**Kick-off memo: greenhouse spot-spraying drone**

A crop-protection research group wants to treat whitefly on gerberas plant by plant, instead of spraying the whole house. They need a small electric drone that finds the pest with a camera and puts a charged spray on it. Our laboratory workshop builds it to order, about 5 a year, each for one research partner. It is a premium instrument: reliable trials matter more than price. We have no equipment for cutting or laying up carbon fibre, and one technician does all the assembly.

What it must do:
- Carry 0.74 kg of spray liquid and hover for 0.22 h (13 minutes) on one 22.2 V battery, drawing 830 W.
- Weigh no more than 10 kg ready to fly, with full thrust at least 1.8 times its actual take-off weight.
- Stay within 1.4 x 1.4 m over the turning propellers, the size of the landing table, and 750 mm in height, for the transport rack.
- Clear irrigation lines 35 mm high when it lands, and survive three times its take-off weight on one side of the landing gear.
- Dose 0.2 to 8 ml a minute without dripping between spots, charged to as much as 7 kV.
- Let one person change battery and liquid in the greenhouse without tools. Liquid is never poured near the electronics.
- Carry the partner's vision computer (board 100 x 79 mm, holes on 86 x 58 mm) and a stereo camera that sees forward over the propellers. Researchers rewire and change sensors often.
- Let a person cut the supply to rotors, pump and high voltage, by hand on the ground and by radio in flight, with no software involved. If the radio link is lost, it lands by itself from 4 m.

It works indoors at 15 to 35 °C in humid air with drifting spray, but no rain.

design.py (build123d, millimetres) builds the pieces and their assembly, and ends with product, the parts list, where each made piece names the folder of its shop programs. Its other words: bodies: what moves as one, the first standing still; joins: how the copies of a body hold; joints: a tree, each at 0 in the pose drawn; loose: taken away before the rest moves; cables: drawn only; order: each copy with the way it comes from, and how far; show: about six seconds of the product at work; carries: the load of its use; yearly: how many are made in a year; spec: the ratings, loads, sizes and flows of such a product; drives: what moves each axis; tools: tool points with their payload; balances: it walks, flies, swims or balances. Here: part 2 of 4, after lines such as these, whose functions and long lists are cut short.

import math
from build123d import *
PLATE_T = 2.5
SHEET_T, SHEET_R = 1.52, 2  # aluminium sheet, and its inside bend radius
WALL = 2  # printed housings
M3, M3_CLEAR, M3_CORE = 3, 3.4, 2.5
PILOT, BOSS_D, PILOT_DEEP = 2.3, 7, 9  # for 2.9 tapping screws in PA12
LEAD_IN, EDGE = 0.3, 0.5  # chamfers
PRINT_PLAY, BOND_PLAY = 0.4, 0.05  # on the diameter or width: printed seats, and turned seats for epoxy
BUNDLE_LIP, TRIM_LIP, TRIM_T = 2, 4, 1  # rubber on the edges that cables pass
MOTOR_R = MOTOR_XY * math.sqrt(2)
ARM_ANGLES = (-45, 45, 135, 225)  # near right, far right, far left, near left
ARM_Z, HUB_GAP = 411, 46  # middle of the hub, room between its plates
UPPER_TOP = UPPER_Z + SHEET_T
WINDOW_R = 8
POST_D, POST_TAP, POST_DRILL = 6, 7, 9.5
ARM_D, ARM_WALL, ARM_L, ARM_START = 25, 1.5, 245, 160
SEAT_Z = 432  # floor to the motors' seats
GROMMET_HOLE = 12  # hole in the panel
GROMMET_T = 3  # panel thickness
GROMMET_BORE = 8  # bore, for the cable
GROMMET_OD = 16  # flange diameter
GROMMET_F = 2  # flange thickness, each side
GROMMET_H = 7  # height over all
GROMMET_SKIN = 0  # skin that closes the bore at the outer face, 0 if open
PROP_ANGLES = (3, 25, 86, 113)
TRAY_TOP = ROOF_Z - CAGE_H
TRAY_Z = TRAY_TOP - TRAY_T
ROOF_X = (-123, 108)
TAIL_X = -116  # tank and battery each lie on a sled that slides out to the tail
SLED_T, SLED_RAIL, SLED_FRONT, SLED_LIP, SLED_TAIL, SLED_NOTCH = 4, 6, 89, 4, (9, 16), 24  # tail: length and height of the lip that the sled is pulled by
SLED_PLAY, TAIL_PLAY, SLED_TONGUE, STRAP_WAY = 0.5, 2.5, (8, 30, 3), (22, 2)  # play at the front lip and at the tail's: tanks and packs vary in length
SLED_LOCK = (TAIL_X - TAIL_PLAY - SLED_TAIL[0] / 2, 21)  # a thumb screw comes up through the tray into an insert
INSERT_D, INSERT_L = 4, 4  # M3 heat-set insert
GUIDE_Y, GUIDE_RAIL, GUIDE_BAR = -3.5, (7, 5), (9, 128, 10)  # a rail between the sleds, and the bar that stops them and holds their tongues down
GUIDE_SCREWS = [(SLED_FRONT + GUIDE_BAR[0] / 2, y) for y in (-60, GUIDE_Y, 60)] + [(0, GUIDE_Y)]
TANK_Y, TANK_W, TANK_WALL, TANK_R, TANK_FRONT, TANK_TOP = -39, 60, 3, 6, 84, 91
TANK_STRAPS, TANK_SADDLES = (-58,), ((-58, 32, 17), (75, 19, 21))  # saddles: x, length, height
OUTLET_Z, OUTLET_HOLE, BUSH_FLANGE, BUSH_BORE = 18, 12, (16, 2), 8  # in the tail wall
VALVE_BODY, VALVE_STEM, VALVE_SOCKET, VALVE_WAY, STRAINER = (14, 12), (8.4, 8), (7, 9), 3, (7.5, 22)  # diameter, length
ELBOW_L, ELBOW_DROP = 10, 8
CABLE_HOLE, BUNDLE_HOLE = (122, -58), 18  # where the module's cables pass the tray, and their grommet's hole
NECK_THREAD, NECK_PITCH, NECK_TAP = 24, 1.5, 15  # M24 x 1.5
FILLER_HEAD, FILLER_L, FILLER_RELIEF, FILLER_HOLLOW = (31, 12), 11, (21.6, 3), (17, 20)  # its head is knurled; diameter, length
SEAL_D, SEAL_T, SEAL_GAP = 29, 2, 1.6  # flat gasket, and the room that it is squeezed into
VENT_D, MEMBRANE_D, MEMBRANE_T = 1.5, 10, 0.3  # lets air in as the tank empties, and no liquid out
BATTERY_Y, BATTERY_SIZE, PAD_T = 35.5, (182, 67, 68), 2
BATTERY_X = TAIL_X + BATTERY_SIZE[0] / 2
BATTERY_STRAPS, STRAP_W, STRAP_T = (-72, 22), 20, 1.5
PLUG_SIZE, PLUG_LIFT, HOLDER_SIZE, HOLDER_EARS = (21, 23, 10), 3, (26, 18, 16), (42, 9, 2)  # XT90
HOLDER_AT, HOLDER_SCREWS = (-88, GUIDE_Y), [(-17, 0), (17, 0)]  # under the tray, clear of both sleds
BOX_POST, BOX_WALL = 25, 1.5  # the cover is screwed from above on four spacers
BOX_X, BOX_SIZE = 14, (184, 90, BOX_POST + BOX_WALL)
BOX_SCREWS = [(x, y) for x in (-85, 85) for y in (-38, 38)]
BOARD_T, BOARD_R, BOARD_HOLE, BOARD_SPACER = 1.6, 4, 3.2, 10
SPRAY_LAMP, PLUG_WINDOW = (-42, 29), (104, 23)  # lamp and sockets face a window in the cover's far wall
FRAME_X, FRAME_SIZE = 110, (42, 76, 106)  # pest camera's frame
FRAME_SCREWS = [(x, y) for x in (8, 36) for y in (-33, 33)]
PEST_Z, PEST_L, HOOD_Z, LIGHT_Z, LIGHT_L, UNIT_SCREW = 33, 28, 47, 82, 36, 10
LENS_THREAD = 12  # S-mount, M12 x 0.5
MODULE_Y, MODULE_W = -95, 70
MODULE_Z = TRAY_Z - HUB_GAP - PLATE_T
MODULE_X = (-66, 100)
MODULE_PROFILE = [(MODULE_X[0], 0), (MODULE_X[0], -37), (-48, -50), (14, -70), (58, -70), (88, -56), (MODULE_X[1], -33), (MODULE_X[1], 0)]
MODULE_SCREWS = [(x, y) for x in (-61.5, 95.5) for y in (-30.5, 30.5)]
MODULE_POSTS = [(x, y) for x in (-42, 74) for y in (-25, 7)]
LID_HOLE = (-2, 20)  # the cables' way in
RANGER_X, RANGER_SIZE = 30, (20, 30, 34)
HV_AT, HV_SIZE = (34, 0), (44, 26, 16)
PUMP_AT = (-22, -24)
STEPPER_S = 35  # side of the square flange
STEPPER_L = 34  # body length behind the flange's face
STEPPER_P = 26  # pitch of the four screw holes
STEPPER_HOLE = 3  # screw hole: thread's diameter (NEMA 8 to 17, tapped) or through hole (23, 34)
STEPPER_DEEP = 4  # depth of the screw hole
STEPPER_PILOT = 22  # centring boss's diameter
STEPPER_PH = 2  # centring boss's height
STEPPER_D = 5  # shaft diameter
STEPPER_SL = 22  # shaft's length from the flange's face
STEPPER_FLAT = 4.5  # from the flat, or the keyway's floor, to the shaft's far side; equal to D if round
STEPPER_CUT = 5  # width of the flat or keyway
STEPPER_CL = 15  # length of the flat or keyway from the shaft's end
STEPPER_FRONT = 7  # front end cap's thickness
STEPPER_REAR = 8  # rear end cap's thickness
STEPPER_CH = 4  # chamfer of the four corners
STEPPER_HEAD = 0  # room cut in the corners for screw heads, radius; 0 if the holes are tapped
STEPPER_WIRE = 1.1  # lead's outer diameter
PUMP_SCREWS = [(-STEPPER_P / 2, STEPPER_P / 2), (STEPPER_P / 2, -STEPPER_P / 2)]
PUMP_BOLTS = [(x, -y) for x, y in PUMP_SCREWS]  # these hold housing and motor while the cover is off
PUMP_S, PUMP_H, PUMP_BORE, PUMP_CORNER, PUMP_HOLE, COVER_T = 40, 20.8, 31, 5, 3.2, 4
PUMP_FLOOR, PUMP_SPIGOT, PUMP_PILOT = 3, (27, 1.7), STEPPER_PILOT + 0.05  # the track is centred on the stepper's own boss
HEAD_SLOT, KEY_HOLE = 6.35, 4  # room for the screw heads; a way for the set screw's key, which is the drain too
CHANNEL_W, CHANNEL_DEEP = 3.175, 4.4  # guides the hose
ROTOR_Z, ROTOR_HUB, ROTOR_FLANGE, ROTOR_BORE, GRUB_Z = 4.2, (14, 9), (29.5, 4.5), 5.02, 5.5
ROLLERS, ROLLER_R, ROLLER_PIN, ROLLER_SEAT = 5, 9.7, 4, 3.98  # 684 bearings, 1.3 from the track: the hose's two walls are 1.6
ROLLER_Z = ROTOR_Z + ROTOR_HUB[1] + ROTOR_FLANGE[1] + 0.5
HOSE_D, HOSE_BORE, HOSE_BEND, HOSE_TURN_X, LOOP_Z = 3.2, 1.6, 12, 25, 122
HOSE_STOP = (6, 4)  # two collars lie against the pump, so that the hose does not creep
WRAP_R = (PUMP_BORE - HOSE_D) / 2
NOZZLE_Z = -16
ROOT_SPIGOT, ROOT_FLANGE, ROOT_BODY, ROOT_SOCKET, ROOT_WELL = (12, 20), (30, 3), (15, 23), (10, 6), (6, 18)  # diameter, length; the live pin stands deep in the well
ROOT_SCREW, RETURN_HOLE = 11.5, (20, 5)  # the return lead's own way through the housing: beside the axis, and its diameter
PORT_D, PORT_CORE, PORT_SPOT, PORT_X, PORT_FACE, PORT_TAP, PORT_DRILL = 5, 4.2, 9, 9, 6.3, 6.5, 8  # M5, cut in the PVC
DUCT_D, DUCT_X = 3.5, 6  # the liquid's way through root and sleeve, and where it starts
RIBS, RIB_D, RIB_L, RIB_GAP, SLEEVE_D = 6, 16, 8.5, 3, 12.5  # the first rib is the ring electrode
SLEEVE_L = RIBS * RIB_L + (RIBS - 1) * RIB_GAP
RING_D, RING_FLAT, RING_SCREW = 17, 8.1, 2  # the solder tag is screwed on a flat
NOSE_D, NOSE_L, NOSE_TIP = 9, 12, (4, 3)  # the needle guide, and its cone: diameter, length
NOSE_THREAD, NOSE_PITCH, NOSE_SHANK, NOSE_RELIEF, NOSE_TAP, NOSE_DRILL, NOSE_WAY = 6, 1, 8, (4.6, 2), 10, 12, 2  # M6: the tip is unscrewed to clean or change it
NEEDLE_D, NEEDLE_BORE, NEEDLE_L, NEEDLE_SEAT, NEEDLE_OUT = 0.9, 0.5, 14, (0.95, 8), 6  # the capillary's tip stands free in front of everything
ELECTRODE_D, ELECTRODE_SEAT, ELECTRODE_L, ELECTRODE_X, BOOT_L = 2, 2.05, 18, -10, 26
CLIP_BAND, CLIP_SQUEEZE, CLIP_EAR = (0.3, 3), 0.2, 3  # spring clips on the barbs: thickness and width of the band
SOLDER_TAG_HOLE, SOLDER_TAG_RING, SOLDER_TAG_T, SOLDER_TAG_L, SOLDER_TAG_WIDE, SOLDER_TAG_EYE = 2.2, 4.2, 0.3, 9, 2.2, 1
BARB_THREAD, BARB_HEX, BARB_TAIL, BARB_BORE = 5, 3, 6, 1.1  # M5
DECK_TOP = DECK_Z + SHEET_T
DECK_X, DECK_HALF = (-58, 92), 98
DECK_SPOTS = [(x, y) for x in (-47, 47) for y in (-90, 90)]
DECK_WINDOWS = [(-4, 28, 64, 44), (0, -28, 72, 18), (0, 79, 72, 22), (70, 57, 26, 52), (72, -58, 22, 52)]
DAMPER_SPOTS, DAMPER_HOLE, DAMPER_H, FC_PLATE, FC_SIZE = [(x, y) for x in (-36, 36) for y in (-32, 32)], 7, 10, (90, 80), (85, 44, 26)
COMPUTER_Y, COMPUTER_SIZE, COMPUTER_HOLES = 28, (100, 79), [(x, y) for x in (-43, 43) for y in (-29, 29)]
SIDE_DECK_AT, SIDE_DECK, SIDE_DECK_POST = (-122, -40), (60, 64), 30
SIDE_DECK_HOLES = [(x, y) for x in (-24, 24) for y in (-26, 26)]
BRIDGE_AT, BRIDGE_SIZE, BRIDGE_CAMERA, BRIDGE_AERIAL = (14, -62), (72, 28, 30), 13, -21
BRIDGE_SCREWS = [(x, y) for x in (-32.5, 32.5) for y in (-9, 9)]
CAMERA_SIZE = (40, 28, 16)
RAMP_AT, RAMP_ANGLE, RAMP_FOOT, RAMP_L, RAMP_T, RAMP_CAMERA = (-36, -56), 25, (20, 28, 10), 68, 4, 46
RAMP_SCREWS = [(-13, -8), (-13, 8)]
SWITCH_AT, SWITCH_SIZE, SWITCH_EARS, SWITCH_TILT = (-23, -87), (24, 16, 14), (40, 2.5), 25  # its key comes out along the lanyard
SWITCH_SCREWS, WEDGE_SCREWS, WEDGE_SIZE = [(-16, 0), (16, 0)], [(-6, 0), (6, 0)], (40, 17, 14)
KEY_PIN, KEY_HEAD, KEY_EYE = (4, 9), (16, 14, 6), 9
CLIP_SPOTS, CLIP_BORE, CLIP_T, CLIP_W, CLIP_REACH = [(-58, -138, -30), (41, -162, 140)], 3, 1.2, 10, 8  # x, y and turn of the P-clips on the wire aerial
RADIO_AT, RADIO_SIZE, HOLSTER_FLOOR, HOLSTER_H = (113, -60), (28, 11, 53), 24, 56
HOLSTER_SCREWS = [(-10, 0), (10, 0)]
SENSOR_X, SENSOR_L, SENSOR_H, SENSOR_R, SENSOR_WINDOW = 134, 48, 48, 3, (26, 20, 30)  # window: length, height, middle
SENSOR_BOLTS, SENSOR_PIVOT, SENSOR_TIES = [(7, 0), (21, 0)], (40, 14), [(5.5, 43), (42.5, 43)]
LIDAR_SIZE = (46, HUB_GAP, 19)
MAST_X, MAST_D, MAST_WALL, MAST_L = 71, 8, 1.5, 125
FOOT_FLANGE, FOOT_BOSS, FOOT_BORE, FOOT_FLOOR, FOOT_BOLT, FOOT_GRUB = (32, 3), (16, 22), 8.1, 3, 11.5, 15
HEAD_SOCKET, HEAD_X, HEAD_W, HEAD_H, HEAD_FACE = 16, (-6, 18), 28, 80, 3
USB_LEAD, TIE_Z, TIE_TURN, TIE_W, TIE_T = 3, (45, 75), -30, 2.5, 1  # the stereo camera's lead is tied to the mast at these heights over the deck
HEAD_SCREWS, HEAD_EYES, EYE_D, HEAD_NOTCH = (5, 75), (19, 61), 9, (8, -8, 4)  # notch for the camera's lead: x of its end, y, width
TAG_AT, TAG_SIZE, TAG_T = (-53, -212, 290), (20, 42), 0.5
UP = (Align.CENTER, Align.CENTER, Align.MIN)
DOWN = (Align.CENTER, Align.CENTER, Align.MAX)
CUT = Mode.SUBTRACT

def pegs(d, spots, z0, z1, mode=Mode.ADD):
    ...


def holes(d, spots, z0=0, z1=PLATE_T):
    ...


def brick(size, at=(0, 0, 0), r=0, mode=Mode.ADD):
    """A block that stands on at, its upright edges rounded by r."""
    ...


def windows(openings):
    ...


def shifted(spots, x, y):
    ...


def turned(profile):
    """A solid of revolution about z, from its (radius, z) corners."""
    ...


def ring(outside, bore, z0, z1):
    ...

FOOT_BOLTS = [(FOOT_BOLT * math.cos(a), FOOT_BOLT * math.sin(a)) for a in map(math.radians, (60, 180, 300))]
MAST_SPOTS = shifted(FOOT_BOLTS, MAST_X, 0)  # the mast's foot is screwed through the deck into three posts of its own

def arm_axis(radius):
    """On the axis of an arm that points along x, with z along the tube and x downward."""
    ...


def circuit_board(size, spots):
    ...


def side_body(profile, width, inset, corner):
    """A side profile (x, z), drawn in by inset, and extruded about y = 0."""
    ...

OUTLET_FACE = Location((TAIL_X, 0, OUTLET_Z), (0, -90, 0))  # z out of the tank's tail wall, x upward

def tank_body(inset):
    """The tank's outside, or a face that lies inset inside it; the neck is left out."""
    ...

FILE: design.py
def make_filler_plug():
    (head, high), (relief, relief_l), (hollow, deep) = FILLER_HEAD, FILLER_RELIEF, FILLER_HOLLOW
    r = NECK_THREAD / 2
    return turned([(hollow / 2, -FILLER_L), (r - 1, -FILLER_L), (r, 1 - FILLER_L), (r, -relief_l), (relief / 2, -relief_l), (relief / 2, 0), (head / 2, 0), (head / 2, high - EDGE),
                   (head / 2 - EDGE, high), (VENT_D / 2, high), (VENT_D / 2, deep - FILLER_L), (hollow / 2, deep - FILLER_L)])


def make_vent_membrane():
    with BuildPart() as membrane:
        Cylinder(MEMBRANE_D / 2, MEMBRANE_T, align=UP)
    return membrane.part


def make_filler_seal():
    return ring(SEAL_D, FILLER_RELIEF[0], -SEAL_T, 0)


def make_outlet_bush():
    neck, (flange, thick) = OUTLET_HOLE / 2, BUSH_FLANGE
    return turned([(BUSH_BORE / 2, -TANK_WALL - 3), (neck - 0.5, -TANK_WALL - 3), (neck + 0.75, -TANK_WALL), (neck, -TANK_WALL), (neck, 0), (flange / 2, 0), (flange / 2, thick), (BUSH_BORE / 2, thick)])


def make_tank_valve():
    """Its stem swells the bush; the strainer stands in the sump, and the socket shuts when the coupling is off."""
    (body, length), (stem, stem_l), (mesh, mesh_l) = VALVE_BODY, VALVE_STEM, STRAINER
    with BuildPart() as valve:
        add(turned([(0, -stem_l - mesh_l), (mesh / 2, -stem_l - mesh_l), (mesh / 2, -stem_l - 1), (stem / 2, -stem_l), (stem / 2, 0), (body / 2, 0), (body / 2, length), (0, length)]))
        brick((6, 8, 4), (body / 2, 0, length - 5), 1)  # release button
        holes(VALVE_WAY, [(0, 0)], 1 - stem_l - mesh_l, length)
        holes(VALVE_SOCKET[0], [(0, 0)], length - VALVE_SOCKET[1], length)
        with PolarLocations(0, 2, angular_range=180):
            brick((mesh, 2, mesh_l - 5), (0, 0, 2 - stem_l - mesh_l), mode=CUT)  # windows, covered with mesh
    return valve.part


def make_hose_coupling():
    with BuildPart() as elbow:
        pegs(VALVE_SOCKET[0], [(0, 0)], -VALVE_SOCKET[1], 0)
        brick((2 * ELBOW_DROP - 4, ELBOW_L, ELBOW_L), (-2, 0, 0), 2)
        with Locations(Location((-ELBOW_DROP, 0, ELBOW_L / 2), (0, -90, 0))):
            add(barb_tail())
            holes(BARB_BORE, [(0, 0)], -ELBOW_DROP, BARB_TAIL)
        holes(VALVE_WAY, [(0, 0)], -VALVE_SOCKET[1], ELBOW_L / 2 + 1)
    return elbow.part


def sled_windows(straps, front, width):
    """x, y, length and width of the openings between a sled's cross bars."""
    edges = [TAIL_X + 20, *(x + side * (STRAP_WAY[0] / 2 + 1) for x in straps for side in (-1, 1)), front - 12]
    return [((a + b) / 2, 0, b - a, width - 2 * SLED_RAIL) for a, b in zip(edges[::2], edges[1::2])]


def sled(width, front, straps, front_lip, saddles=()):
    """What it carries is strapped on between two lips. Its tongue goes under the guide's bar, and a thumb screw holds its tail."""
    tail, (tongue_l, tongue_w, tongue_t) = TAIL_X - TAIL_PLAY - SLED_TAIL[0], SLED_TONGUE
    with BuildPart() as piece:
        with BuildSketch():
            Polygon((SLED_FRONT - 1, -tongue_w / 2), (SLED_FRONT + 2, -tongue_w / 2), (SLED_FRONT + tongue_l, 4 - tongue_w / 2), (SLED_FRONT + tongue_l, tongue_w / 2 - 4),
                    (SLED_FRONT + 2, tongue_w / 2), (SLED_FRONT - 1, tongue_w / 2), align=None)
        extrude(amount=tongue_t)
        chamfer(piece.edges().group_by(Axis.X)[-1].sort_by(Axis.Z)[-1], 1)
        brick((SLED_FRONT - tail, width, SLED_T), ((SLED_FRONT + tail) / 2, 0, 0), 3)
        brick((SLED_TAIL[0], width, SLED_TAIL[1]), (SLED_LOCK[0], 0, 0), 3)
        brick((2 * SLED_TAIL[0], SLED_NOTCH, SLED_TAIL[1]), (SLED_LOCK[0], 0, SLED_T), mode=CUT)
        brick((SLED_LIP, tongue_w, front_lip), (front + SLED_PLAY + SLED_LIP / 2, 0, 0), 1)
        for x, length, height in saddles:
            for side in (-1, 1):
                brick((length, SLED_RAIL, height), (x, side * (width - SLED_RAIL) / 2, 0))
        for x, y, length, across in sled_windows(straps, front, width):
            brick((length, across, SLED_T), (x, y, 0), 3, CUT)
        for x in straps:
            brick((STRAP_WAY[0], width, STRAP_WAY[1]), (x, 0, 0), mode=CUT)
        holes(INSERT_D, [SLED_LOCK], 0, INSERT_L + 2)
    return piece.part


def make_tank_sled():
    with BuildPart() as piece:
        add(sled(TANK_W, TANK_FRONT, TANK_STRAPS, 28, TANK_SADDLES))
        add(tank_body(0), mode=CUT)
        for side in (-1, 1):  # the saddles end blunt
            brick((2 * SLED_FRONT, 4, 20), (0, side * TANK_W / 2, 15), mode=CUT)
    return piece.part


def make_battery_sled():
    return sled(BATTERY_SIZE[1], TAIL_X + BATTERY_SIZE[0], BATTERY_STRAPS, SLED_TAIL[1])


def make_sled_guide():
    bosses = GUIDE_SCREWS + shifted(HOLDER_SCREWS, *HOLDER_AT)
    with BuildPart() as guide:
        brick((SLED_FRONT + 3 - ROOF_X[0], *GUIDE_RAIL), ((SLED_FRONT + 3 + ROOF_X[0]) / 2, GUIDE_Y, 0), 3)
        brick(GUIDE_BAR, (SLED_FRONT + GUIDE_BAR[0] / 2, 0, 0), 2)
        for spot in bosses[-3:]:
            brick((2 * BOSS_D, GUIDE_RAIL[0], GUIDE_BAR[2]), (*spot, 0))
        for y in (TANK_Y, BATTERY_Y):
            brick((2 * GUIDE_BAR[0], SLED_TONGUE[1] + PRINT_PLAY, SLED_TONGUE[2] + PRINT_PLAY / 2), (SLED_FRONT + GUIDE_BAR[0] / 2, y, 0), mode=CUT)
        holes(PILOT, bosses, 0, PILOT_DEEP)
    return guide.part


def make_battery():
    with BuildPart() as pack:
        brick(BATTERY_SIZE)
        fillet(pack.edges().filter_by(Axis.X), 3)
    return pack.part


def make_battery_pad():
    with BuildPart() as pad:
        brick((BATTERY_SIZE[0] - 4, BATTERY_SIZE[1] - 2, PAD_T), (BATTERY_X, 0, 0), 3)
        for x, y, length, across in sled_windows(BATTERY_STRAPS, TAIL_X + BATTERY_SIZE[0], BATTERY_SIZE[1]):
            brick((length, across, PAD_T), (x, y, 0), 3, CUT)
    return pad.part


def make_strap(width, top):
    """Round a sled and what lies on it."""
    height = top - STRAP_WAY[1]
    with BuildPart() as strap:
        with BuildSketch(Plane.YZ):
            with Locations((0, top - height / 2)):
                RectangleRounded(width + 2 * STRAP_T, height + 2 * STRAP_T, STRAP_T)
                Rectangle(width, height, mode=CUT)
        extrude(amount=STRAP_W / 2, both=True)
    return strap.part


def make_plug_holder():
    with BuildPart() as holder:
        brick(HOLDER_SIZE, r=2)
        brick(HOLDER_EARS, r=3)
        brick((PLUG_SIZE[0] + PRINT_PLAY, 3 * PLUG_SIZE[1], PLUG_SIZE[2] + PRINT_PLAY), (0, 0, PLUG_LIFT - PRINT_PLAY / 2), mode=CUT)
        holes(M3_CLEAR, HOLDER_SCREWS, 0, HOLDER_EARS[2])
    return holder.part


def make_plug():
    with BuildPart() as plug:
        brick(PLUG_SIZE, (0, PLUG_SIZE[1] / 2, 0))
        chamfer(plug.edges().filter_by(Axis.Y).group_by(Axis.X)[0], 2.5)  # keyed
    return plug.part


def make_controller_cover():
    length, width, height = BOX_SIZE
    with BuildPart() as cover:
        brick(BOX_SIZE, r=5)
        chamfer(cover.edges().group_by(Axis.Z)[-1], 1)
        brick((length - 2 * BOX_WALL, width - 2 * BOX_WALL, BOX_POST), r=5 - BOX_WALL, mode=CUT)
        holes(M3_CLEAR, BOX_SCREWS, 0, height)
        brick((PLUG_WINDOW[0], 6, PLUG_WINDOW[1]), (0, width / 2, 0), mode=CUT)
        with GridLocations(7, 0, 8, 1):  # vents
            brick((2.5, 50, 3), (0, 0, height - 2), 1, CUT)
    return cover.part


def make_camera_frame():
    length, width, height = FRAME_SIZE
    with BuildPart() as frame:
        brick(FRAME_SIZE, (length / 2, 0, 0), 2)
        brick((length, width - 2 * WALL, height - 2 * WALL), (length / 2 + 3, 0, WALL), mode=CUT)
        for z, high in ((16, 30), (58, 14), (82, 14)):
            brick((26, 2 * width, high), (length / 2 + 2, 0, z), mode=CUT)
        pegs(BOSS_D + 0.5, FRAME_SCREWS, 0, PILOT_DEEP + 2)
        holes(PILOT, FRAME_SCREWS, 0, PILOT_DEEP)
        with Locations(Rot(0, 90, 0)):
            holes(M3_CLEAR, [(-z, y) for z in (PEST_Z, LIGHT_Z) for y in (-UNIT_SCREW, UNIT_SCREW)], 0, 3)
    return frame.part


def make_pest_camera():
    with BuildPart() as camera:
        brick((29, 29, PEST_L), r=2)
        holes(LENS_THREAD, [(0, 0)], PEST_L - 5, PEST_L)
        holes(M3, [(0, -UNIT_SCREW), (0, UNIT_SCREW)], 0, 6)
    return camera.part


def make_pest_lens():
    r = LENS_THREAD / 2
    return turned([(0, PEST_L - 4), (r, PEST_L - 4), (r, PEST_L), (9, PEST_L), (9, 36), (7, 36), (7, HOOD_Z), (r, HOOD_Z), (r, HOOD_Z + 4), (0, HOOD_Z + 4)])


def make_lens_hood():
    r = LENS_THREAD / 2
    return turned([(r, HOOD_Z), (10, HOOD_Z), (11, HOOD_Z + 1), (11, HOOD_Z + 11), (9, HOOD_Z + 11), (8, HOOD_Z + 6), (0, HOOD_Z + 7), (0, HOOD_Z + 5), (r, HOOD_Z + 5)])


def make_light_body():
    with BuildPart() as light:
        brick((32, 60, LIGHT_L), r=3)
        with Locations((0, 0, 10)), GridLocations(26, 7, 2, 8):
            brick((14, 3.5, 20), mode=CUT)  # cooling fins
        holes(M3, [(0, -UNIT_SCREW), (0, UNIT_SCREW)], 0, 6)
    return light.part


def make_light_lens():
    with BuildPart() as lens:
        brick((28, 56, 2), (0, 0, LIGHT_L), 3)
        with Locations((0, 0, LIGHT_L + 2)), GridLocations(13, 17, 2, 3):
            Cone(5.5, 3.5, 2.5, align=UP)
    return lens.part


# ---- Spray module
PUMP_FACE = Location((PUMP_AT[0], WALL - MODULE_W / 2, PUMP_AT[1]), (90, 0, 0))  # the stepper's flange, z along its shaft
NOZZLE_FACE = Location((MODULE_X[1], 0, NOZZLE_Z), (0, 90, 0))  # the front wall, z along the nozzle, x downward
RANGER_FACE = Location((RANGER_X, 0, MODULE_PROFILE[3][1]), (180, 0, 0))
RANGER_SCREWS = [(0, -UNIT_SCREW), (0, UNIT_SCREW)]
ROOT_SCREWS = [(0, -ROOT_SCREW), (0, ROOT_SCREW)]


def make_module_housing():
    tall = [(x, z if z else 20) for x, z in MODULE_PROFILE]
    with BuildPart() as housing:
        add(side_body(tall, MODULE_W, 0, 6))
        add(side_body(tall, MODULE_W, WALL, 6), mode=CUT)
        split(bisect_by=Plane.XY, keep=Keep.BOTTOM)
        pegs(BOSS_D, MODULE_SCREWS, -PILOT_DEEP - 3, 0)
        holes(PILOT, MODULE_SCREWS, -PILOT_DEEP, 0)
        with Locations(PUMP_FACE):
            holes(PUMP_SPIGOT[0] + PRINT_PLAY, [(0, 0)], 0, WALL)
            holes(M3_CLEAR, PUMP_SCREWS + PUMP_BOLTS, 0, WALL)
        with Locations(NOZZLE_FACE):
            pegs(BOSS_D, ROOT_SCREWS, -PILOT_DEEP, -1)
            holes(PILOT, ROOT_SCREWS, -PILOT_DEEP, 0)
            holes(ROOT_SPIGOT[0] + PRINT_PLAY, [(0, 0)], -WALL, 0)
            holes(RETURN_HOLE[1], [(0, RETURN_HOLE[0])], -WALL, 0)
        with Locations(RANGER_FACE):
            holes(M3_CLEAR, RANGER_SCREWS, -WALL, 0)
            holes(8, [(0, 0)], -WALL, 0)
        with Locations((PUMP_AT[0], MODULE_W / 2, -36)), GridLocations(6, 0, 6, 1):  # the stepper's vents
            brick((2.5, 3 * WALL, 24), mode=CUT)
    return housing.part


def make_module_lid():
    with BuildPart() as lid:
        brick((MODULE_X[1] - MODULE_X[0], MODULE_W, PLATE_T), (sum(MODULE_X) / 2, 0, 0), 2)
        holes(M3_CLEAR, MODULE_SCREWS + MODULE_POSTS)
        holes(BUNDLE_HOLE, [LID_HOLE])
    return lid.part


def make_pump_housing():
    with BuildPart() as housing:
        brick((PUMP_S, PUMP_S, PUMP_H), r=PUMP_CORNER)
        pegs(PUMP_SPIGOT[0], [(0, 0)], -PUMP_SPIGOT[1], 0)
        holes(PUMP_PILOT, [(0, 0)], -PUMP_SPIGOT[1], PUMP_FLOOR)
        holes(PUMP_BORE, [(0, 0)], PUMP_FLOOR, PUMP_H)  # its upper left quarter is the hose's track
        with BuildSketch(Plane.XY.offset(PUMP_FLOOR)):
            SlotCenterPoint((0, 0), PUMP_BOLTS[0], HEAD_SLOT)
        extrude(amount=PUMP_H, dir=(0, 0, 1), mode=CUT)
        with Locations(Location((0, 0, ROTOR_Z + GRUB_Z - WALL), (90, 0, 0))):
            Cylinder(KEY_HOLE / 2, PUMP_S, align=UP, mode=CUT)
        brick((PUMP_S, CHANNEL_W, CHANNEL_DEEP), (PUMP_S / 2, WRAP_R, PUMP_H - CHANNEL_DEEP), mode=CUT)
        brick((CHANNEL_W, PUMP_S, CHANNEL_DEEP), (-WRAP_R, -PUMP_S / 2, PUMP_H - CHANNEL_DEEP), mode=CUT)
        holes(PUMP_HOLE, PUMP_SCREWS + PUMP_BOLTS, 0, PUMP_H)
    return housing.part


def make_pump_cover():
    with BuildPart() as cover:
        brick((PUMP_S, PUMP_S, COVER_T), r=PUMP_CORNER)
        holes(4, PUMP_SCREWS, 0, COVER_T)
    return cover.part


ROLLER_SPOTS = [(ROLLER_R * math.cos(a), ROLLER_R * math.sin(a)) for a in (math.radians(135 + k * 360 / ROLLERS) for k in range(ROLLERS))]


def make_pump_rotor():
    hub, flange, top, bore = ROTOR_HUB[0] / 2, ROTOR_FLANGE[0] / 2, ROTOR_HUB[1] + ROTOR_FLANGE[1], ROTOR_BORE / 2
    with BuildPart() as rotor:
        add(turned([(bore + LEAD_IN, 0), (hub - LEAD_IN, 0), (hub, LEAD_IN), (hub, ROTOR_HUB[1]), (flange, ROTOR_HUB[1]), (flange, top), (bore, top), (bore, LEAD_IN)]))
        holes(ROLLER_SEAT, ROLLER_SPOTS, ROTOR_HUB[1], top)
        with Locations(Location((0, 0, GRUB_Z), (90, 0, 0))):
            Cylinder(M3 / 2, ROTOR_HUB[0], align=UP, mode=CUT)
    return rotor.part


def stepper_helper(top, tall):
    """A length of the body behind the flange, with room for the screw heads."""
    with BuildPart() as block:
        with Locations((0, 0, top - tall / 2)):
            Box(STEPPER_S, STEPPER_S, tall)
        chamfer(block.edges().filter_by(Axis.Z), STEPPER_CH)
        if STEPPER_HEAD:
            for a in (45, 135, 225, 315):
                with Locations(Location((0, 0, 0), (0, 0, a)) * Location((STEPPER_P * 0.7071, 0, top - tall / 2))):
                    Cylinder(STEPPER_HEAD, tall, mode=Mode.SUBTRACT)
                    Box(STEPPER_S, 2 * STEPPER_HEAD, tall, align=(Align.MIN, Align.CENTER, Align.CENTER), mode=Mode.SUBTRACT)
    return block.part


def make_stepper_caps():
    with BuildPart() as caps:
        with Locations((0, 0, -STEPPER_FRONT / 2)):
            Box(STEPPER_S, STEPPER_S, STEPPER_FRONT)
        chamfer(caps.edges().filter_by(Axis.Z), STEPPER_CH)
        with Locations((0, 0, STEPPER_PH / 2)):
            Cylinder(STEPPER_PILOT / 2, STEPPER_PH)
        with Locations((0, 0, STEPPER_PH)):
            Hole(STEPPER_D / 2 + 0.1, STEPPER_PH + STEPPER_FRONT - 1)
            CounterBoreHole(STEPPER_D / 2 + 0.1, STEPPER_D * 0.9, 0.6, STEPPER_PH + 1)  # shallow recess in front of the bearing
        with Locations(*[(x, y, 0) for x in (-STEPPER_P / 2, STEPPER_P / 2) for y in (-STEPPER_P / 2, STEPPER_P / 2)]):
            Hole(STEPPER_HOLE / 2, STEPPER_DEEP)
        add(stepper_helper(STEPPER_REAR - STEPPER_L, STEPPER_REAR))
        with Locations((0, -STEPPER_S / 2, STEPPER_REAR * 0.6 - STEPPER_L)):
            Box(4 * STEPPER_WIRE + 1.5, 4, STEPPER_WIRE + 1.5, mode=Mode.SUBTRACT)  # where the leads come out
        if not STEPPER_HEAD:
            with Locations(*[(x, y, -STEPPER_L + 0.6) for x in (-STEPPER_P / 2, STEPPER_P / 2) for y in (-STEPPER_P / 2, STEPPER_P / 2)]):
                Cylinder((STEPPER_S - STEPPER_P) / 4, 1.2, mode=Mode.SUBTRACT)  # the case screws' heads lie in these
    return caps.part


def make_stepper_stator():
    return stepper_helper(-STEPPER_FRONT, STEPPER_L - STEPPER_FRONT - STEPPER_REAR)


def make_stepper_shaft():
    low = 1.2 - STEPPER_FRONT
    with BuildPart() as shaft:
        with Locations((0, 0, (STEPPER_SL + low) / 2)):
            Cylinder(STEPPER_D / 2, STEPPER_SL - low)
        chamfer(shaft.edges().group_by(Axis.Z)[-1], 0.06 * STEPPER_D)
        if STEPPER_FLAT < STEPPER_D:
            with Locations((0, STEPPER_FLAT - STEPPER_D / 2, STEPPER_SL - STEPPER_CL / 2)):
                Box(STEPPER_CUT, STEPPER_D, STEPPER_CL, align=(Align.CENTER, Align.MIN, Align.CENTER), mode=Mode.SUBTRACT)
    return shaft.part


def make_stepper_leads():
    with BuildPart() as leads:  # the first 12 mm of about 300
        with Locations(*[Location((k * STEPPER_WIRE * 1.05, -STEPPER_S / 2 - 5, STEPPER_REAR * 0.6 - STEPPER_L), (90, 0, 0)) for k in (-1.5, -0.5, 0.5, 1.5)]):
            Cylinder(STEPPER_WIRE / 2, 14)
    return leads.part


def make_nozzle_root():
    spigot, flange, body, socket, well, end = ROOT_SPIGOT[0] / 2, ROOT_FLANGE[0] / 2, ROOT_BODY[0] / 2, ROOT_SOCKET[0] / 2, ROOT_WELL[0] / 2, ROOT_BODY[1]
    rear, duct, seat = -ROOT_SPIGOT[1], DUCT_D / 2, ELECTRODE_SEAT / 2
    with BuildPart() as root:
        add(turned([(well, rear), (spigot - EDGE, rear), (spigot, rear + EDGE), (spigot, 0), (flange, 0), (flange, ROOT_FLANGE[1]), (body, ROOT_FLANGE[1]), (body, end), (socket, end),
                    (socket, end - ROOT_SOCKET[1]), (duct, end - ROOT_SOCKET[1]), (duct, DUCT_X), (seat, DUCT_X), (seat, rear + ROOT_WELL[1]), (well, rear + ROOT_WELL[1])]))
        holes(M3_CLEAR, ROOT_SCREWS, 0, ROOT_FLANGE[1])
        with Locations(Location((PORT_FACE, 0, PORT_X), (0, 90, 0))):  # M5 port on a spot face
            holes(PORT_SPOT, [(0, 0)], 0, 3)
            holes(PORT_D, [(0, 0)], -PORT_TAP, 0)
            holes(PORT_CORE, [(0, 0)], -PORT_DRILL, 0)
    return root.part


def make_nozzle_sleeve():
    """The liquid runs inside; the ribs lie in the creepage path from the capillary back to the ring electrode."""
    spigot, duct = (ROOT_SOCKET[0] - BOND_PLAY) / 2, DUCT_D / 2
    with BuildPart() as sleeve:
        add(turned([(duct, -ROOT_SOCKET[1]), (spigot - LEAD_IN, -ROOT_SOCKET[1]), (spigot, LEAD_IN - ROOT_SOCKET[1]), (spigot, RIB_L), (RIB_D / 2, RIB_L), (RIB_D / 2, SLEEVE_L), (duct, SLEEVE_L)]))
        for k in range(1, RIBS):
            add(ring(RIB_D, SLEEVE_D, k * (RIB_L + RIB_GAP) - RIB_GAP, k * (RIB_L + RIB_GAP)), mode=CUT)
        holes(NOSE_THREAD, [(0, 0)], SLEEVE_L - NOSE_TAP, SLEEVE_L)
        holes(NOSE_THREAD - NOSE_PITCH, [(0, 0)], SLEEVE_L - NOSE_DRILL, SLEEVE_L)
    return sleeve.part


RING_FACE = Location((0, RING_FLAT, RIB_L / 2), (-90, 0, 0))  # z along the terminal's screw, y toward the housing


def make_ring_electrode():
    r, bore = RING_D / 2, ROOT_SOCKET[0] / 2
    with BuildPart() as electrode:
        add(turned([(bore, 0), (r - EDGE, 0), (r, EDGE), (r, RIB_L - EDGE), (r - EDGE, RIB_L), (bore, RIB_L)]))
        with Locations(RING_FACE):
            brick((RING_D, 2 * RIB_L, 1), mode=CUT)
            holes(RING_SCREW, [(0, 0)], -RING_FLAT, 0)
    return electrode.part


def make_needle_guide():
    r, thread, relief, way, seat = NOSE_D / 2, NOSE_THREAD / 2, NOSE_RELIEF[0] / 2, NOSE_WAY / 2, NEEDLE_SEAT[0] / 2
    return turned([(way, -NOSE_SHANK), (thread - 0.7, -NOSE_SHANK), (thread, 0.7 - NOSE_SHANK), (thread, -NOSE_RELIEF[1]), (relief, -NOSE_RELIEF[1]), (relief, 0), (r, 0), (r, NOSE_L - NOSE_TIP[1]),
                   (NOSE_TIP[0] / 2, NOSE_L), (seat, NOSE_L), (seat, NOSE_L - NEEDLE_SEAT[1]), (way, NOSE_L - NEEDLE_SEAT[1])])


def make_capillary():
    return ring(NEEDLE_D, NEEDLE_BORE, 0, NEEDLE_L)


def make_pin_electrode():
    with BuildPart() as pin:
        Cylinder(ELECTRODE_D / 2, ELECTRODE_L, align=UP)
    return pin.part


def make_electrode_socket():
    """A socket contact in a silicone boot, which fills the root's well."""
    with BuildPart() as boot:
        Cylinder(ROOT_WELL[0] / 2 + 0.1, BOOT_L, align=DOWN)
        chamfer(boot.edges().filter_by(GeomType.CIRCLE), EDGE)
        holes(ELECTRODE_D, [(0, 0)], -10, 0)
    return boot.part


def make_solder_tag():
    with BuildPart() as tag:
        with BuildSketch():
            Circle(SOLDER_TAG_RING / 2)
            with Locations((SOLDER_TAG_L / 2, 0)):
                SlotOverall(SOLDER_TAG_L, SOLDER_TAG_WIDE)
        extrude(amount=SOLDER_TAG_T)
        holes(SOLDER_TAG_HOLE, [(0, 0)])
        holes(SOLDER_TAG_EYE, [(SOLDER_TAG_L - SOLDER_TAG_WIDE / 2, 0)])
    return tag.part


def barb_tail():
    return turned([(0, 0), (0.9, 0), (0.9, BARB_TAIL / 2), (1.1, BARB_TAIL / 2), (0.8, BARB_TAIL), (0, BARB_TAIL)])


def make_barb():
    with BuildPart() as barb:
        with BuildSketch():
            RegularPolygon(3.5, 6, major_radius=False)
        extrude(amount=BARB_HEX)
        pegs(PORT_D, [(0, 0)], -BARB_THREAD, 0)
        add(barb_tail().moved(Location((0, 0, BARB_HEX))))
        holes(BARB_BORE, [(0, 0)], -BARB_THREAD, BARB_HEX + BARB_TAIL)
    return barb.part


def make_hose_clip():
    (thick, width), bore = CLIP_BAND, HOSE_D - CLIP_SQUEEZE
    with BuildPart() as clip:
        pegs(bore + 2 * thick, [(0, 0)], 0, width)
        with PolarLocations((bore + CLIP_EAR) / 2, 2, -30, 120):
            brick((CLIP_EAR, thick, width))  # its ears are pinched to open it
        holes(bore, [(0, 0)], 0, width)
    return clip.part


HOSE_START = Vector(TAIL_X - BUSH_FLANGE[1] - VALVE_BODY[1] - ELBOW_L / 2, TANK_Y, TRAY_TOP + OUTLET_Z - ELBOW_DROP)
HOSE_END = Vector(MODULE_X[1] + PORT_X, MODULE_Y, MODULE_Z + NOZZLE_Z - PORT_FACE - BARB_HEX)


def make_hose():
    """In the product's frame: from the tank's tail, under the tray, over the module, round the pump's track, in a loop up to the nozzle."""
    x, z = PUMP_AT[0], MODULE_Z + PUMP_AT[1]
    y = MODULE_Y - MODULE_W / 2 + WALL - ROLLER_Z - 2
    over = z + WRAP_R + 2 * HOSE_BEND + 3
    left, right = Vector(x - WRAP_R, y, LOOP_Z), Vector(MODULE_X[1] + PORT_X, MODULE_Y, LOOP_Z)
    with BuildPart() as hose:
        with BuildLine() as way:
            FilletPolyline(HOSE_START, (HOSE_START.X, TANK_Y, over), (HOSE_TURN_X, TANK_Y, over), (HOSE_TURN_X, y, over), (HOSE_TURN_X, y, z + WRAP_R), (x, y, z + WRAP_R), radius=HOSE_BEND)
            ThreePointArc((x, y, z + WRAP_R), (x - WRAP_R * math.sqrt(0.5), y, z + WRAP_R * math.sqrt(0.5)), (x - WRAP_R, y, z))
            Line((x - WRAP_R, y, z), left)
            ThreePointArc(left, (left + right) / 2 - Vector(0, 0, (right - left).length / 2), right)
            Line(right, HOSE_END)
        with BuildSketch(Plane(right)):
            Circle(HOSE_D / 2)
            Circle(HOSE_BORE / 2, mode=CUT)
        sweep(path=way.wire())
        for collar in (Location((x + PUMP_S / 2, y, z + WRAP_R), (0, 90, 0)), Location((x - WRAP_R, y, z - PUMP_S / 2), (180, 0, 0))):
            add(ring(HOSE_STOP[0], HOSE_D - 0.4, 0, HOSE_STOP[1]).moved(collar))
    return hose.part


def make_converter():
    with BuildPart() as converter:
        brick(HV_SIZE, r=2)
    return converter.part


def make_rangefinder():
    with BuildPart() as ranger:
        brick(RANGER_SIZE, r=4)
        holes(11, [(0, -7), (0, 7)], RANGER_SIZE[2] - 2, RANGER_SIZE[2])
        holes(M3, RANGER_SCREWS, 0, 6)
    return ranger.part


# ---- Decks, mast and brackets
CAMERA_SCREWS = [(-UNIT_SCREW, 0), (UNIT_SCREW, 0)]
RAMP_FACE = Location((0, 0, RAMP_FOOT[2]), (0, RAMP_ANGLE, 0))

def make_deck():
    with BuildPart() as deck:
        with BuildSketch():
            with Locations((sum(DECK_X) / 2, 0)):
                RectangleRounded(DECK_X[1] - DECK_X[0], 2 * DECK_HALF, WINDOW_R)
            windows(DECK_WINDOWS)
        extrude(amount=SHEET_T)
        holes(M3_CLEAR, DECK_SPOTS + shifted(COMPUTER_HOLES, 0, COMPUTER_Y) + shifted(BRIDGE_SCREWS, *BRIDGE_AT) + shifted(RAMP_SCREWS, *RAMP_AT) + MAST_SPOTS)
        holes(M3_CLEAR, shifted(WEDGE_SCREWS, *SWITCH_AT))
    return deck.part


def make_side_deck():
    with BuildPart() as deck:
        brick((*SIDE_DECK, PLATE_T), r=5)
        holes(M3_CLEAR, SIDE_DECK_HOLES)
    return deck.part


def make_controller_plate():
    with BuildPart() as plate:
        with BuildSketch():
            RectangleRounded(*FC_PLATE, WINDOW_R)
            windows([(0, y, 44, 12) for y in (-30, 30)] + [(0, 0, 50, 24)])
        extrude(amount=SHEET_T)
        holes(DAMPER_HOLE, DAMPER_SPOTS)
    return plate.part


def make_damper():
    neck, lip, top = DAMPER_HOLE / 2, DAMPER_HOLE / 2 + 1, DAMPER_H + SHEET_T
    return turned([(1.5, -SHEET_T - 1.5), (neck, -SHEET_T - 1.5), (lip, -SHEET_T), (neck, -SHEET_T), (neck, 0), (5, 0), (6.5, 3), (6.5, DAMPER_H - 3), (5, DAMPER_H),
                   (neck, DAMPER_H), (neck, top), (lip, top), (neck, top + 1.5), (1.5, top + 1.5)])


def make_flight_controller():
    with BuildPart() as unit:
        brick((*FC_SIZE[:2], 15), r=4)
        brick((38, 38, FC_SIZE[2]), (4, 0, 0), 3)  # the inertial module
        with GridLocations(0, 12, 1, 3):
            brick((5, 9, 4), (33, 0, 11), mode=CUT)  # keyed sockets
            brick((5, 9, 4), (-24, 0, 11), mode=CUT)
        brick((8, 34, 5), (-35, 0, 10), mode=CUT)
    return unit.part


def make_computer():
    with BuildPart() as unit:
        add(circuit_board(COMPUTER_SIZE, COMPUTER_HOLES))
        for x, size in ((-27, (15, 17, 16)), (-9, (15, 17, 16)), (10, (16, 20, 14)), (29, (9, 14, 11))):  # USB, network and supply sockets
            brick(size, (x, size[1] / 2 - COMPUTER_SIZE[1] / 2, 0.5))
        brick((70, 45, 6), (0, 13, 0.5))  # the processor module
    return unit.part


def make_cooler():
    with BuildPart() as cooler:
        brick((60, 40, 17), (0, 13, 6.5), 1)
        with Locations((0, 13, 9)), GridLocations(0, 4.5, 1, 8):
            brick((60, 2.2, 8), mode=CUT)
        add(ring(35, 16, 17, 24).moved(Location((0, 13, 0))), mode=CUT)
        with Locations((0, 13, 19)), PolarLocations(12.5, 7):
            brick((11, 1.5, 3.5))
    return cooler.part


def make_regulator():
    with BuildPart() as unit:
        brick((38, 40, 8), r=2)
        with GridLocations(5, 0, 7, 1):
            brick((1.6, 36, 18))
    return unit.part


def make_receiver():
    with BuildPart() as unit:
        brick((34, 22, 12), r=2)
        brick((6, 16, 5), (11, 0, 7), mode=CUT)
    return unit.part


def make_logic_supply():
    with BuildPart() as unit:
        brick((32, 18, 4), r=1)
        brick((10, 10, 9), (0, 0, 0), 2)
        pegs(7, [(-11, 0), (11, 0)], 0, 14)
    return unit.part


def make_camera_bridge():
    length, width, height = BRIDGE_SIZE
    with BuildPart() as bridge:
        brick(BRIDGE_SIZE, r=2)
        brick((length - 2 * BOSS_D, width, height - 3), mode=CUT)
        holes(PILOT, BRIDGE_SCREWS, 0, PILOT_DEEP)
        holes(M3_CLEAR, shifted(CAMERA_SCREWS, BRIDGE_CAMERA, 0), 0, height)
        holes(6.4, [(BRIDGE_AERIAL, 0)], 0, height)
    return bridge.part


def make_camera_ramp():
    length, width, height = RAMP_FOOT
    with BuildPart() as ramp:
        with BuildSketch(Plane.XZ):
            Polygon((-length, 0), (0, 0), (0, height), (-length, height + length * math.tan(math.radians(RAMP_ANGLE))), align=None)
        extrude(amount=width / 2, both=True)
        with Locations(RAMP_FACE):
            brick((RAMP_L - 4, width, RAMP_T), (-RAMP_L / 2 - 2, 0, -RAMP_T))
            holes(M3_CLEAR, shifted(CAMERA_SCREWS, -RAMP_CAMERA, 0), -RAMP_T, 0)
        holes(PILOT, RAMP_SCREWS, 0, PILOT_DEEP)
    return ramp.part


def make_upward_camera():
    top = CAMERA_SIZE[2]
    with BuildPart() as camera:
        brick(CAMERA_SIZE, r=3)
        add(turned([(0, top), (6, top), (6, top + 6), (7.5, top + 6), (7.5, top + 11), (6, top + 11), (5, top + 9.5), (0, top + 10.5)]))  # M12 x 0.5 lens
        holes(M3, CAMERA_SCREWS, 0, 6)
    return camera.part


def make_aerial():
    return turned([(0, -8), (3, -8), (3, 0), (5, 0), (5, 7), (6.5, 9), (6.5, 22), (3.5, 56), (2, 62), (0, 62)])


WEDGE_FACE = Location((0, 0, WEDGE_SIZE[2]), (SWITCH_TILT, 0, 0))  # -y points along the lanyard
KEY_FACE = Location((0, -SWITCH_SIZE[1] / 2, SWITCH_SIZE[2] / 2), (90, 0, 0))  # on the switch, z along the key


def make_switch_wedge():
    length, width, height = WEDGE_SIZE
    with BuildPart() as wedge:
        brick((length, width, 2 * height), r=2)
        with Locations(WEDGE_FACE):
            brick((2 * length, 2 * length, 2 * height), mode=CUT)
            holes(PILOT, SWITCH_SCREWS, -PILOT_DEEP, 0)
        holes(PILOT, WEDGE_SCREWS, 0, PILOT_DEEP)
    return wedge.part


def make_arming_switch():
    with BuildPart() as switch:
        brick(SWITCH_SIZE, r=2)
        brick((SWITCH_EARS[0], SWITCH_SIZE[1] / 2, SWITCH_EARS[1]), r=3)
        holes(M3_CLEAR, SWITCH_SCREWS, 0, SWITCH_EARS[1])
        with Locations(KEY_FACE):
            holes(KEY_PIN[0], [(0, 0)], -KEY_PIN[1] - 1, 0)
    return switch.part


def make_arming_key():
    with BuildPart() as key:
        with Locations(KEY_FACE):
            pegs(KEY_PIN[0], [(0, 0)], -KEY_PIN[1], 0)
            brick((KEY_HEAD[0], KEY_HEAD[2], KEY_HEAD[1]), r=2)
            with Locations(Location((0, 0, KEY_EYE), (0, 90, 0))):
                Cylinder(2.5, KEY_HEAD[0], mode=CUT)  # the lanyard's eye
    return key.part


def make_p_clip():
    """Its screw is on the z axis, and the wire runs along x."""
    r = CLIP_BORE / 2 + CLIP_T
    with BuildPart() as clip:
        brick((CLIP_W, CLIP_REACH + 4, 2 * CLIP_T), (0, CLIP_REACH / 2 - 2, 0))
        with Locations(Location((0, CLIP_REACH, r), (0, 90, 0))):
            Cylinder(r, CLIP_W)
            Cylinder(CLIP_BORE / 2, CLIP_W, mode=CUT)
        holes(M3_CLEAR, [(0, 0)], 0, 2 * CLIP_T)
    return clip.part


def make_tag():
    width, length = TAG_SIZE
    with BuildPart() as tag:
        with BuildSketch() as outline:
            Polygon((width / 2, 4), (-width / 2 + 2, 4), (-width / 2 + 2, -length / 2), (-width / 2 - 4, 6 - length), (width / 2 - 8, 2 - length), (width / 2, -length / 2), align=None)
            fillet(outline.vertices(), 2)
        extrude(amount=TAG_T)
        holes(4.5, [(0, -1)], 0, TAG_T)
    return tag.part


def make_radio_holster():
    length, width, _ = RADIO_SIZE
    with BuildPart() as holster:
        brick((length + 2 * WALL, width + 2 * WALL, HOLSTER_H), r=2)
        brick((length + PRINT_PLAY, width + PRINT_PLAY, HOLSTER_H), (0, 0, HOLSTER_FLOOR), mode=CUT)
        brick((12, 3 * width, HOLSTER_FLOOR), (0, 0, 6), mode=CUT)  # the plug's way
        holes(PILOT, HOLSTER_SCREWS, 0, PILOT_DEEP)
    return holster.part


def make_radio():
    top = RADIO_SIZE[2]
    with BuildPart() as radio:
        brick(RADIO_SIZE, r=2)
        with Locations((-8, 0, top)):
            add(turned([(0, 0), (4.5, 0), (4.5, 24), (3, 30), (2, 84), (0, 85)]))  # whip aerial
    return radio.part


def make_sensor_frame():
    inner, outer = HUB_GAP / 2, HUB_GAP / 2 + SHEET_T
    with BuildPart() as frame:
        with BuildSketch(Plane.YZ) as section:
            Polygon((-outer, 0), (outer, 0), (outer, SENSOR_H), (inner, SENSOR_H), (inner, SHEET_T), (-inner, SHEET_T), (-inner, SENSOR_H), (-outer, SENSOR_H), align=None)
            fillet(section.vertices().group_by(Axis.Y)[1], SHEET_R)
            fillet(section.vertices().group_by(Axis.Y)[0], SHEET_R + SHEET_T)
        extrude(amount=SENSOR_L)
        fillet(frame.edges().filter_by(Axis.Y).group_by(Axis.Z)[-1], SENSOR_R)
        with BuildSketch(Plane.XZ):
            with Locations((SENSOR_L / 2, SENSOR_WINDOW[2])):
                RectangleRounded(*SENSOR_WINDOW[:2], SENSOR_R)
            with Locations(SENSOR_PIVOT, *SENSOR_TIES):
                Circle(M3_CLEAR / 2)
        extrude(amount=outer, both=True, mode=CUT)
        holes(M3_CLEAR, SENSOR_BOLTS)
    return frame.part


def make_lidar():
    """About its pivot, looking along x."""
    length, width, height = LIDAR_SIZE
    with BuildPart() as lidar:
        brick(LIDAR_SIZE, (length / 2 - 10, 0, -height / 2), 3)
        with Locations(Location((length - 10, 0, 0), (0, 90, 0))):
            holes(14, [(0, -10), (0, 10)], -3, 0)
        for side in (90, -90):
            with Locations(Rot(side, 0, 0)):
                holes(M3, [(0, 0)], width / 2 - 6, width / 2)
    return lidar.part


def make_mast_foot():
    flange, boss, top, bore = FOOT_FLANGE[0] / 2, FOOT_BOSS[0] / 2, FOOT_BOSS[1], FOOT_BORE / 2
    with BuildPart() as foot:
        add(turned([(0, 0), (flange, 0), (flange, FOOT_FLANGE[1]), (boss, FOOT_FLANGE[1]), (boss, top - EDGE), (boss - EDGE, top), (bore + LEAD_IN, top), (bore, top - LEAD_IN),
                    (bore, FOOT_FLOOR), (0, FOOT_FLOOR)]))
        holes(M3_CLEAR, FOOT_BOLTS, 0, FOOT_FLANGE[1])
        with Locations(Location((0, 0, FOOT_GRUB), (0, 90, 0))):
            Cylinder(M3 / 2, FOOT_BOSS[0], align=UP, mode=CUT)
    return foot.part


def make_mast():
    return ring(MAST_D, MAST_D - 2 * MAST_WALL, 0, MAST_L)


def make_cable_tie():
    """Round the mast and the lead, which lies on its x side."""
    with BuildPart() as tie:
        with BuildSketch():
            for more, mode in ((TIE_T, Mode.ADD), (0, CUT)):
                a = math.asin((MAST_D - USB_LEAD) / (MAST_D + USB_LEAD))
                r, s, x = MAST_D / 2 + more, USB_LEAD / 2 + more, (MAST_D + USB_LEAD) / 2
                flank = [(r * math.sin(a), r * math.cos(a)), (x + s * math.sin(a), s * math.cos(a))]
                Circle(r, mode=mode)
                with Locations((x, 0)):
                    Circle(s, mode=mode)
                Polygon(*[(u, -v) for u, v in flank], *reversed(flank), align=None, mode=mode)
        extrude(amount=TIE_W)
        brick((3.5, 4.5, TIE_W), (-MAST_D / 2 - 2.25, 0, 0), 0.5)  # its head
    return tie.part


def make_head_shell():
    back, front = HEAD_X
    with BuildPart() as shell:
        brick((front - back, HEAD_W, HEAD_H), ((back + front) / 2, 0, 0))
        fillet(shell.edges().filter_by(Axis.Z).group_by(Axis.X)[0], 3)
        brick((front - back, HEAD_W - 2 * WALL, HEAD_H - 2 * WALL), ((back + front) / 2 + WALL, 0, WALL), mode=CUT)
        pegs(MAST_D + PRINT_PLAY + 3, [(0, 0)], 1, HEAD_SOCKET + WALL)
        with Locations(Rot(0, 90, 0)):
            pegs(BOSS_D, [(-z, 0) for z in HEAD_SCREWS], back + 1, front)
            holes(PILOT, [(-z, 0) for z in HEAD_SCREWS], front - PILOT_DEEP, front)
        holes(MAST_D + PRINT_PLAY, [(0, 0)], 0, HEAD_SOCKET)
        x, y, width = HEAD_NOTCH  # open to the face, so that the lead is laid in with its plugs on
        brick((2 * (front - x), width, WALL), (front, y, 0), width / 2 - 0.1, CUT)
    return shell.part


def make_head_face():
    """z looks forward, -x is up."""
    with BuildPart() as face:
        brick((HEAD_H, HEAD_W, HEAD_FACE), (-HEAD_H / 2, 0, 0))
        chamfer(face.edges().group_by(Axis.Z)[-1], 1)
        holes(M3_CLEAR, [(-z, 0) for z in HEAD_SCREWS], 0, HEAD_FACE)
        holes(EYE_D + PRINT_PLAY, [(-z, 0) for z in HEAD_EYES], 0, HEAD_FACE)
    return face.part


def make_stereo_camera():
    with BuildPart() as camera:
        brick((56, 20, 9), (-HEAD_H / 2, 0, -9), 2)
        pegs(EYE_D, [(-z, 0) for z in HEAD_EYES], 0, HEAD_FACE - 0.5)
    return camera.part


# ---- Standard parts
def screw(d, length, head, socket=0):
    with BuildPart() as piece:
        add(turned([(0, -length), (d / 2 - 0.35, -length), (d / 2, 0.35 - length), (d / 2, 0), *head, (0, head[-1][1])]))
        with BuildSketch(Plane.XY.offset(head[-1][1])):
            if socket:
                RegularPolygon(socket / 2, 6, major_radius=False)
            else:
                Rectangle(3, 0.7)
                Rectangle(0.7, 3)
        extrude(amount=-head[-1][1] * 0.55, mode=CUT)
    return piece.part


def make_cap_screw(length):
    return screw(M3, length, [(2.75, 0), (2.75, 2.7), (2.5, 3)], 2.5)


def make_button_screw(length):
    return screw(M3, length, [(2.85, 0), (2.85, 0.25), (2.6, 0.66), (2, 1.25), (1.25, 1.65)], 2)


def make_tapping_screw():
    return screw(2.9, 9.5, [(2.75, 0), (2.75, 1.4), (1.8, 2.4)])


def make_set_screw():
    return turned([(0, -4), (1.15, -4), (1.5, -3.64), (1.5, 0), (0.8, 0), (0.8, -1.5), (0, -1.5)])


def nut(d, flats, height, collar=0):
    with BuildPart() as piece:
        with BuildSketch():
            RegularPolygon(flats / 2, 6, major_radius=False)
        extrude(amount=height)
        if collar:
            add(turned([(0, height), (2.6, height), (2.6, height + collar - 0.5), (2.2, height + collar), (0, height + collar)]))
        holes(d, [(0, 0)], 0, height + collar)
    return piece.part


def make_lock_nut():
    return nut(M3, 5.5, 2.4, 1.6)


def make_thin_nut():
    return nut(6, 10, 3.2)


def make_dowel(d, length):
    c = d / 10
    return turned([(0, 0), (d / 2 - c, 0), (d / 2, c), (d / 2, length - c), (d / 2 - c, length), (0, length)])


def make_insert():
    return ring(INSERT_D, M3, -INSERT_L, 0)


def make_terminal_screw():
    return screw(RING_SCREW, 3, [(2, 0), (2, 0.7), (1.2, 1.6)])


def make_thumb_screw():
    with BuildPart() as piece:
        add(turned([(0, -6), (1.2, -6), (1.5, -5.7), (1.5, 0), (3, 0), (3, 5), (5.7, 5), (6, 5.3), (6, 7.2), (5.7, 7.5), (0, 7.5)]))
        with Locations((0, 0, 6.25)), PolarLocations(6, 34):
            Box(0.6, 0.6, 2.5, rotation=(0, 0, 45), mode=CUT)  # straight knurl
    return piece.part


def make_roller():
    return ring(9, ROLLER_PIN, 0, 4)


def make_standoff(length):
    return ring(POST_D, M3, 0, length)


def make_grommet_grommet():
    with BuildPart() as grommet:
        with Locations((0, 0, GROMMET_F / 2), (0, 0, -GROMMET_T - GROMMET_F / 2)):
            Cylinder(GROMMET_OD / 2, GROMMET_F)
        fillet(grommet.edges(), 0.4 * GROMMET_F)
        with Locations((0, 0, -GROMMET_T / 2)):
            Cylinder(GROMMET_HOLE / 2, GROMMET_T)  # the groove that the panel sits in
        with Locations((0, 0, GROMMET_F - GROMMET_SKIN)):
            Cylinder(GROMMET_BORE / 2, GROMMET_H - GROMMET_SKIN, align=(Align.CENTER, Align.CENTER, Align.MAX), mode=Mode.SUBTRACT)
        rims = grommet.edges().filter_by(GeomType.CIRCLE).filter_by(lambda e: abs(e.radius - GROMMET_BORE / 2) < 0.01).sort_by(Axis.Z)
        fillet(rims[:1] if GROMMET_SKIN else rims, 0.2 * GROMMET_F)
    return grommet.part


def make_bundle_grommet(panel):
    with BuildPart() as grommet:
        add(ring(BUNDLE_HOLE + 2 * BUNDLE_LIP, BUNDLE_HOLE - 2 * BUNDLE_LIP, -BUNDLE_LIP, panel + BUNDLE_LIP))
        fillet(grommet.edges().filter_by(GeomType.CIRCLE), 0.6)
        add(ring(2 * BUNDLE_HOLE, BUNDLE_HOLE, 0, panel), mode=CUT)
    return grommet.part


def make_edge_trim(length, width):
    """A U-section strip, laid round a window of the hub's sheet."""
    with BuildPart() as trim:
        for reach, z0, z1 in ((TRIM_LIP, -TRIM_T, 0), (0, 0, SHEET_T), (TRIM_LIP, SHEET_T, SHEET_T + TRIM_T)):
            brick((length + 2 * reach, width + 2 * reach, z1 - z0), (0, 0, z0), WINDOW_R + reach)
        brick((length - 2 * TRIM_T, width - 2 * TRIM_T, SHEET_T + 2 * TRIM_T), (0, 0, -TRIM_T), WINDOW_R - TRIM_T, CUT)
    return trim.part


# ---- Where each copy stands, in the order of assembly
# Screws in metal threads get medium thread-locker, the barb and the needle guide PTFE tape; "glue" is epoxy unless a comment says otherwise
PLACES, JOINS = {}, []
FLIP, ALONG_X = Rot(180, 0, 0), Rot(0, 90, 0)


def copy_at(name, place):
    PLACES.setdefault(name, []).append(place)
    return f"{name}-{len(PLACES[name])}"


def latest(name, count=1):
    return [f"{name}-{len(PLACES[name]) - k}" for k in reversed(range(count))]


def heading(place, way=(0, 0, 1)):
    return [round(v, 5) for v in (place * Pos(*way)).position - place.position]


def fit(name, *places, way=(0, 0, 1), travel=40, join=None):
    """One step for copies of a piece. way: the side that they come from, in the piece's own frame; join: (how, the copies that hold each)."""
    copies = [copy_at(name, place) for place in places]
    JOINS.extend([copy, other, join[0]] for copy in copies for other in (join[1:] if join else ()))
    return [{"put": copies, "from": heading(places[0], way), "travel": travel}]


def taped(plate):
    return "glue", plate  # double-sided foam tape, which is peeled off for a change


def fit_unit(parts, way, travel=60):
    return [{"put": [copy_at(name, place) for name, place in parts], "from": way, "travel": travel}]


def group(name, steps, way=(0, 0, 1), travel=100):
    return [{"group": name, "steps": steps}, {"put": ["@" + name], "from": list(way), "travel": travel}]


def over(spots, z, frame=Location()):
    return [frame * Pos(x, y, z) for x, y in spots]


def under(spots, z, frame=Location()):
    return [frame * Pos(x, y, z) * FLIP for x, y in spots]


def posts_on(name, spots, z, plate=PLATE_T, screw_name="Button screw M3x8"):
    """Posts on a plate whose top is at z, screwed from below."""
    return fit(name, *over(spots, z)) + fit(screw_name, *under(spots, z - plate))


def posts_on_sheet(name, spots, z):
    return posts_on(name, spots, z, SHEET_T, "Button screw M3x6")


def rubber_in(name, *places):
    """Trims and gaskets are bent or stretched into their place."""
    return [{"put": [copy_at(name, place) for place in places], "in_place": "opened"}]


def trims(ways, z):
    return rubber_in("Window trim", *[Pos(x, y, z) * Rot(0, 0, turn) for x, y, turn in ways])


def board_on(name, spots, x, y, z, plate=PLATE_T):
    feet = shifted(spots, x, y)
    return posts_on("Board standoff", feet, z, plate, "Button screw M3x6") + fit(name, Pos(x, y, z + BOARD_SPACER)) + fit("Button screw M3x6", *over(feet, z + BOARD_SPACER + BOARD_T))


def bracket_on(name, spots, x, y, z, plate=PLATE_T):
    return fit(name, Pos(x, y, z)) + fit("Tapping screw", *under(shifted(spots, x, y), z - plate))


def bolted(name, heads, grip):
    return fit(name, *heads, travel=60) + fit("Lock nut", *[head * Pos(0, 0, -grip) * FLIP for head in heads], travel=10)


MODULE = Pos(0, MODULE_Y, MODULE_Z)
PUMP, NOZZLE = MODULE * PUMP_FACE, MODULE * NOZZLE_FACE
SLEEVE = NOZZLE * Pos(0, 0, ROOT_BODY[1])
NOSE = SLEEVE * Pos(0, 0, SLEEVE_L)
HOLDER = Pos(*HOLDER_AT, TRAY_Z) * Rot(0, 180, 0)
TANK, PACK = Pos(0, TANK_Y, TRAY_TOP), Pos(0, BATTERY_Y, TRAY_TOP)
VALVE = TANK * OUTLET_FACE * Pos(0, 0, BUSH_FLANGE[1])
SWITCH = Pos(*SWITCH_AT, DECK_TOP) * WEDGE_FACE
CLIPS = [Pos(x, y, UPPER_TOP) * Rot(0, 0, turn) for x, y, turn in CLIP_SPOTS]
SOCKETS = [Rot(0, 0, a) * arm_axis(ARM_START) for a in ARM_ANGLES]
MOUNTS = [Rot(0, 0, a) * Pos(MOTOR_R, 0, SEAT_Z) for a in ARM_ANGLES]
SPINS = [Pos(mount.position) * Rot(0, 0, a) for mount, a in zip(MOUNTS, PROP_ANGLES)]
HANDS = (1, -1, 1, -1)
MOTOR_FIXED, MOTOR_TURNING = ("Motor base", "Stator core", "Stator windings"), ("Bell crown", "Flux ring", "Bell skirt", "Magnets", "Motor shaft", "Shaft clip")
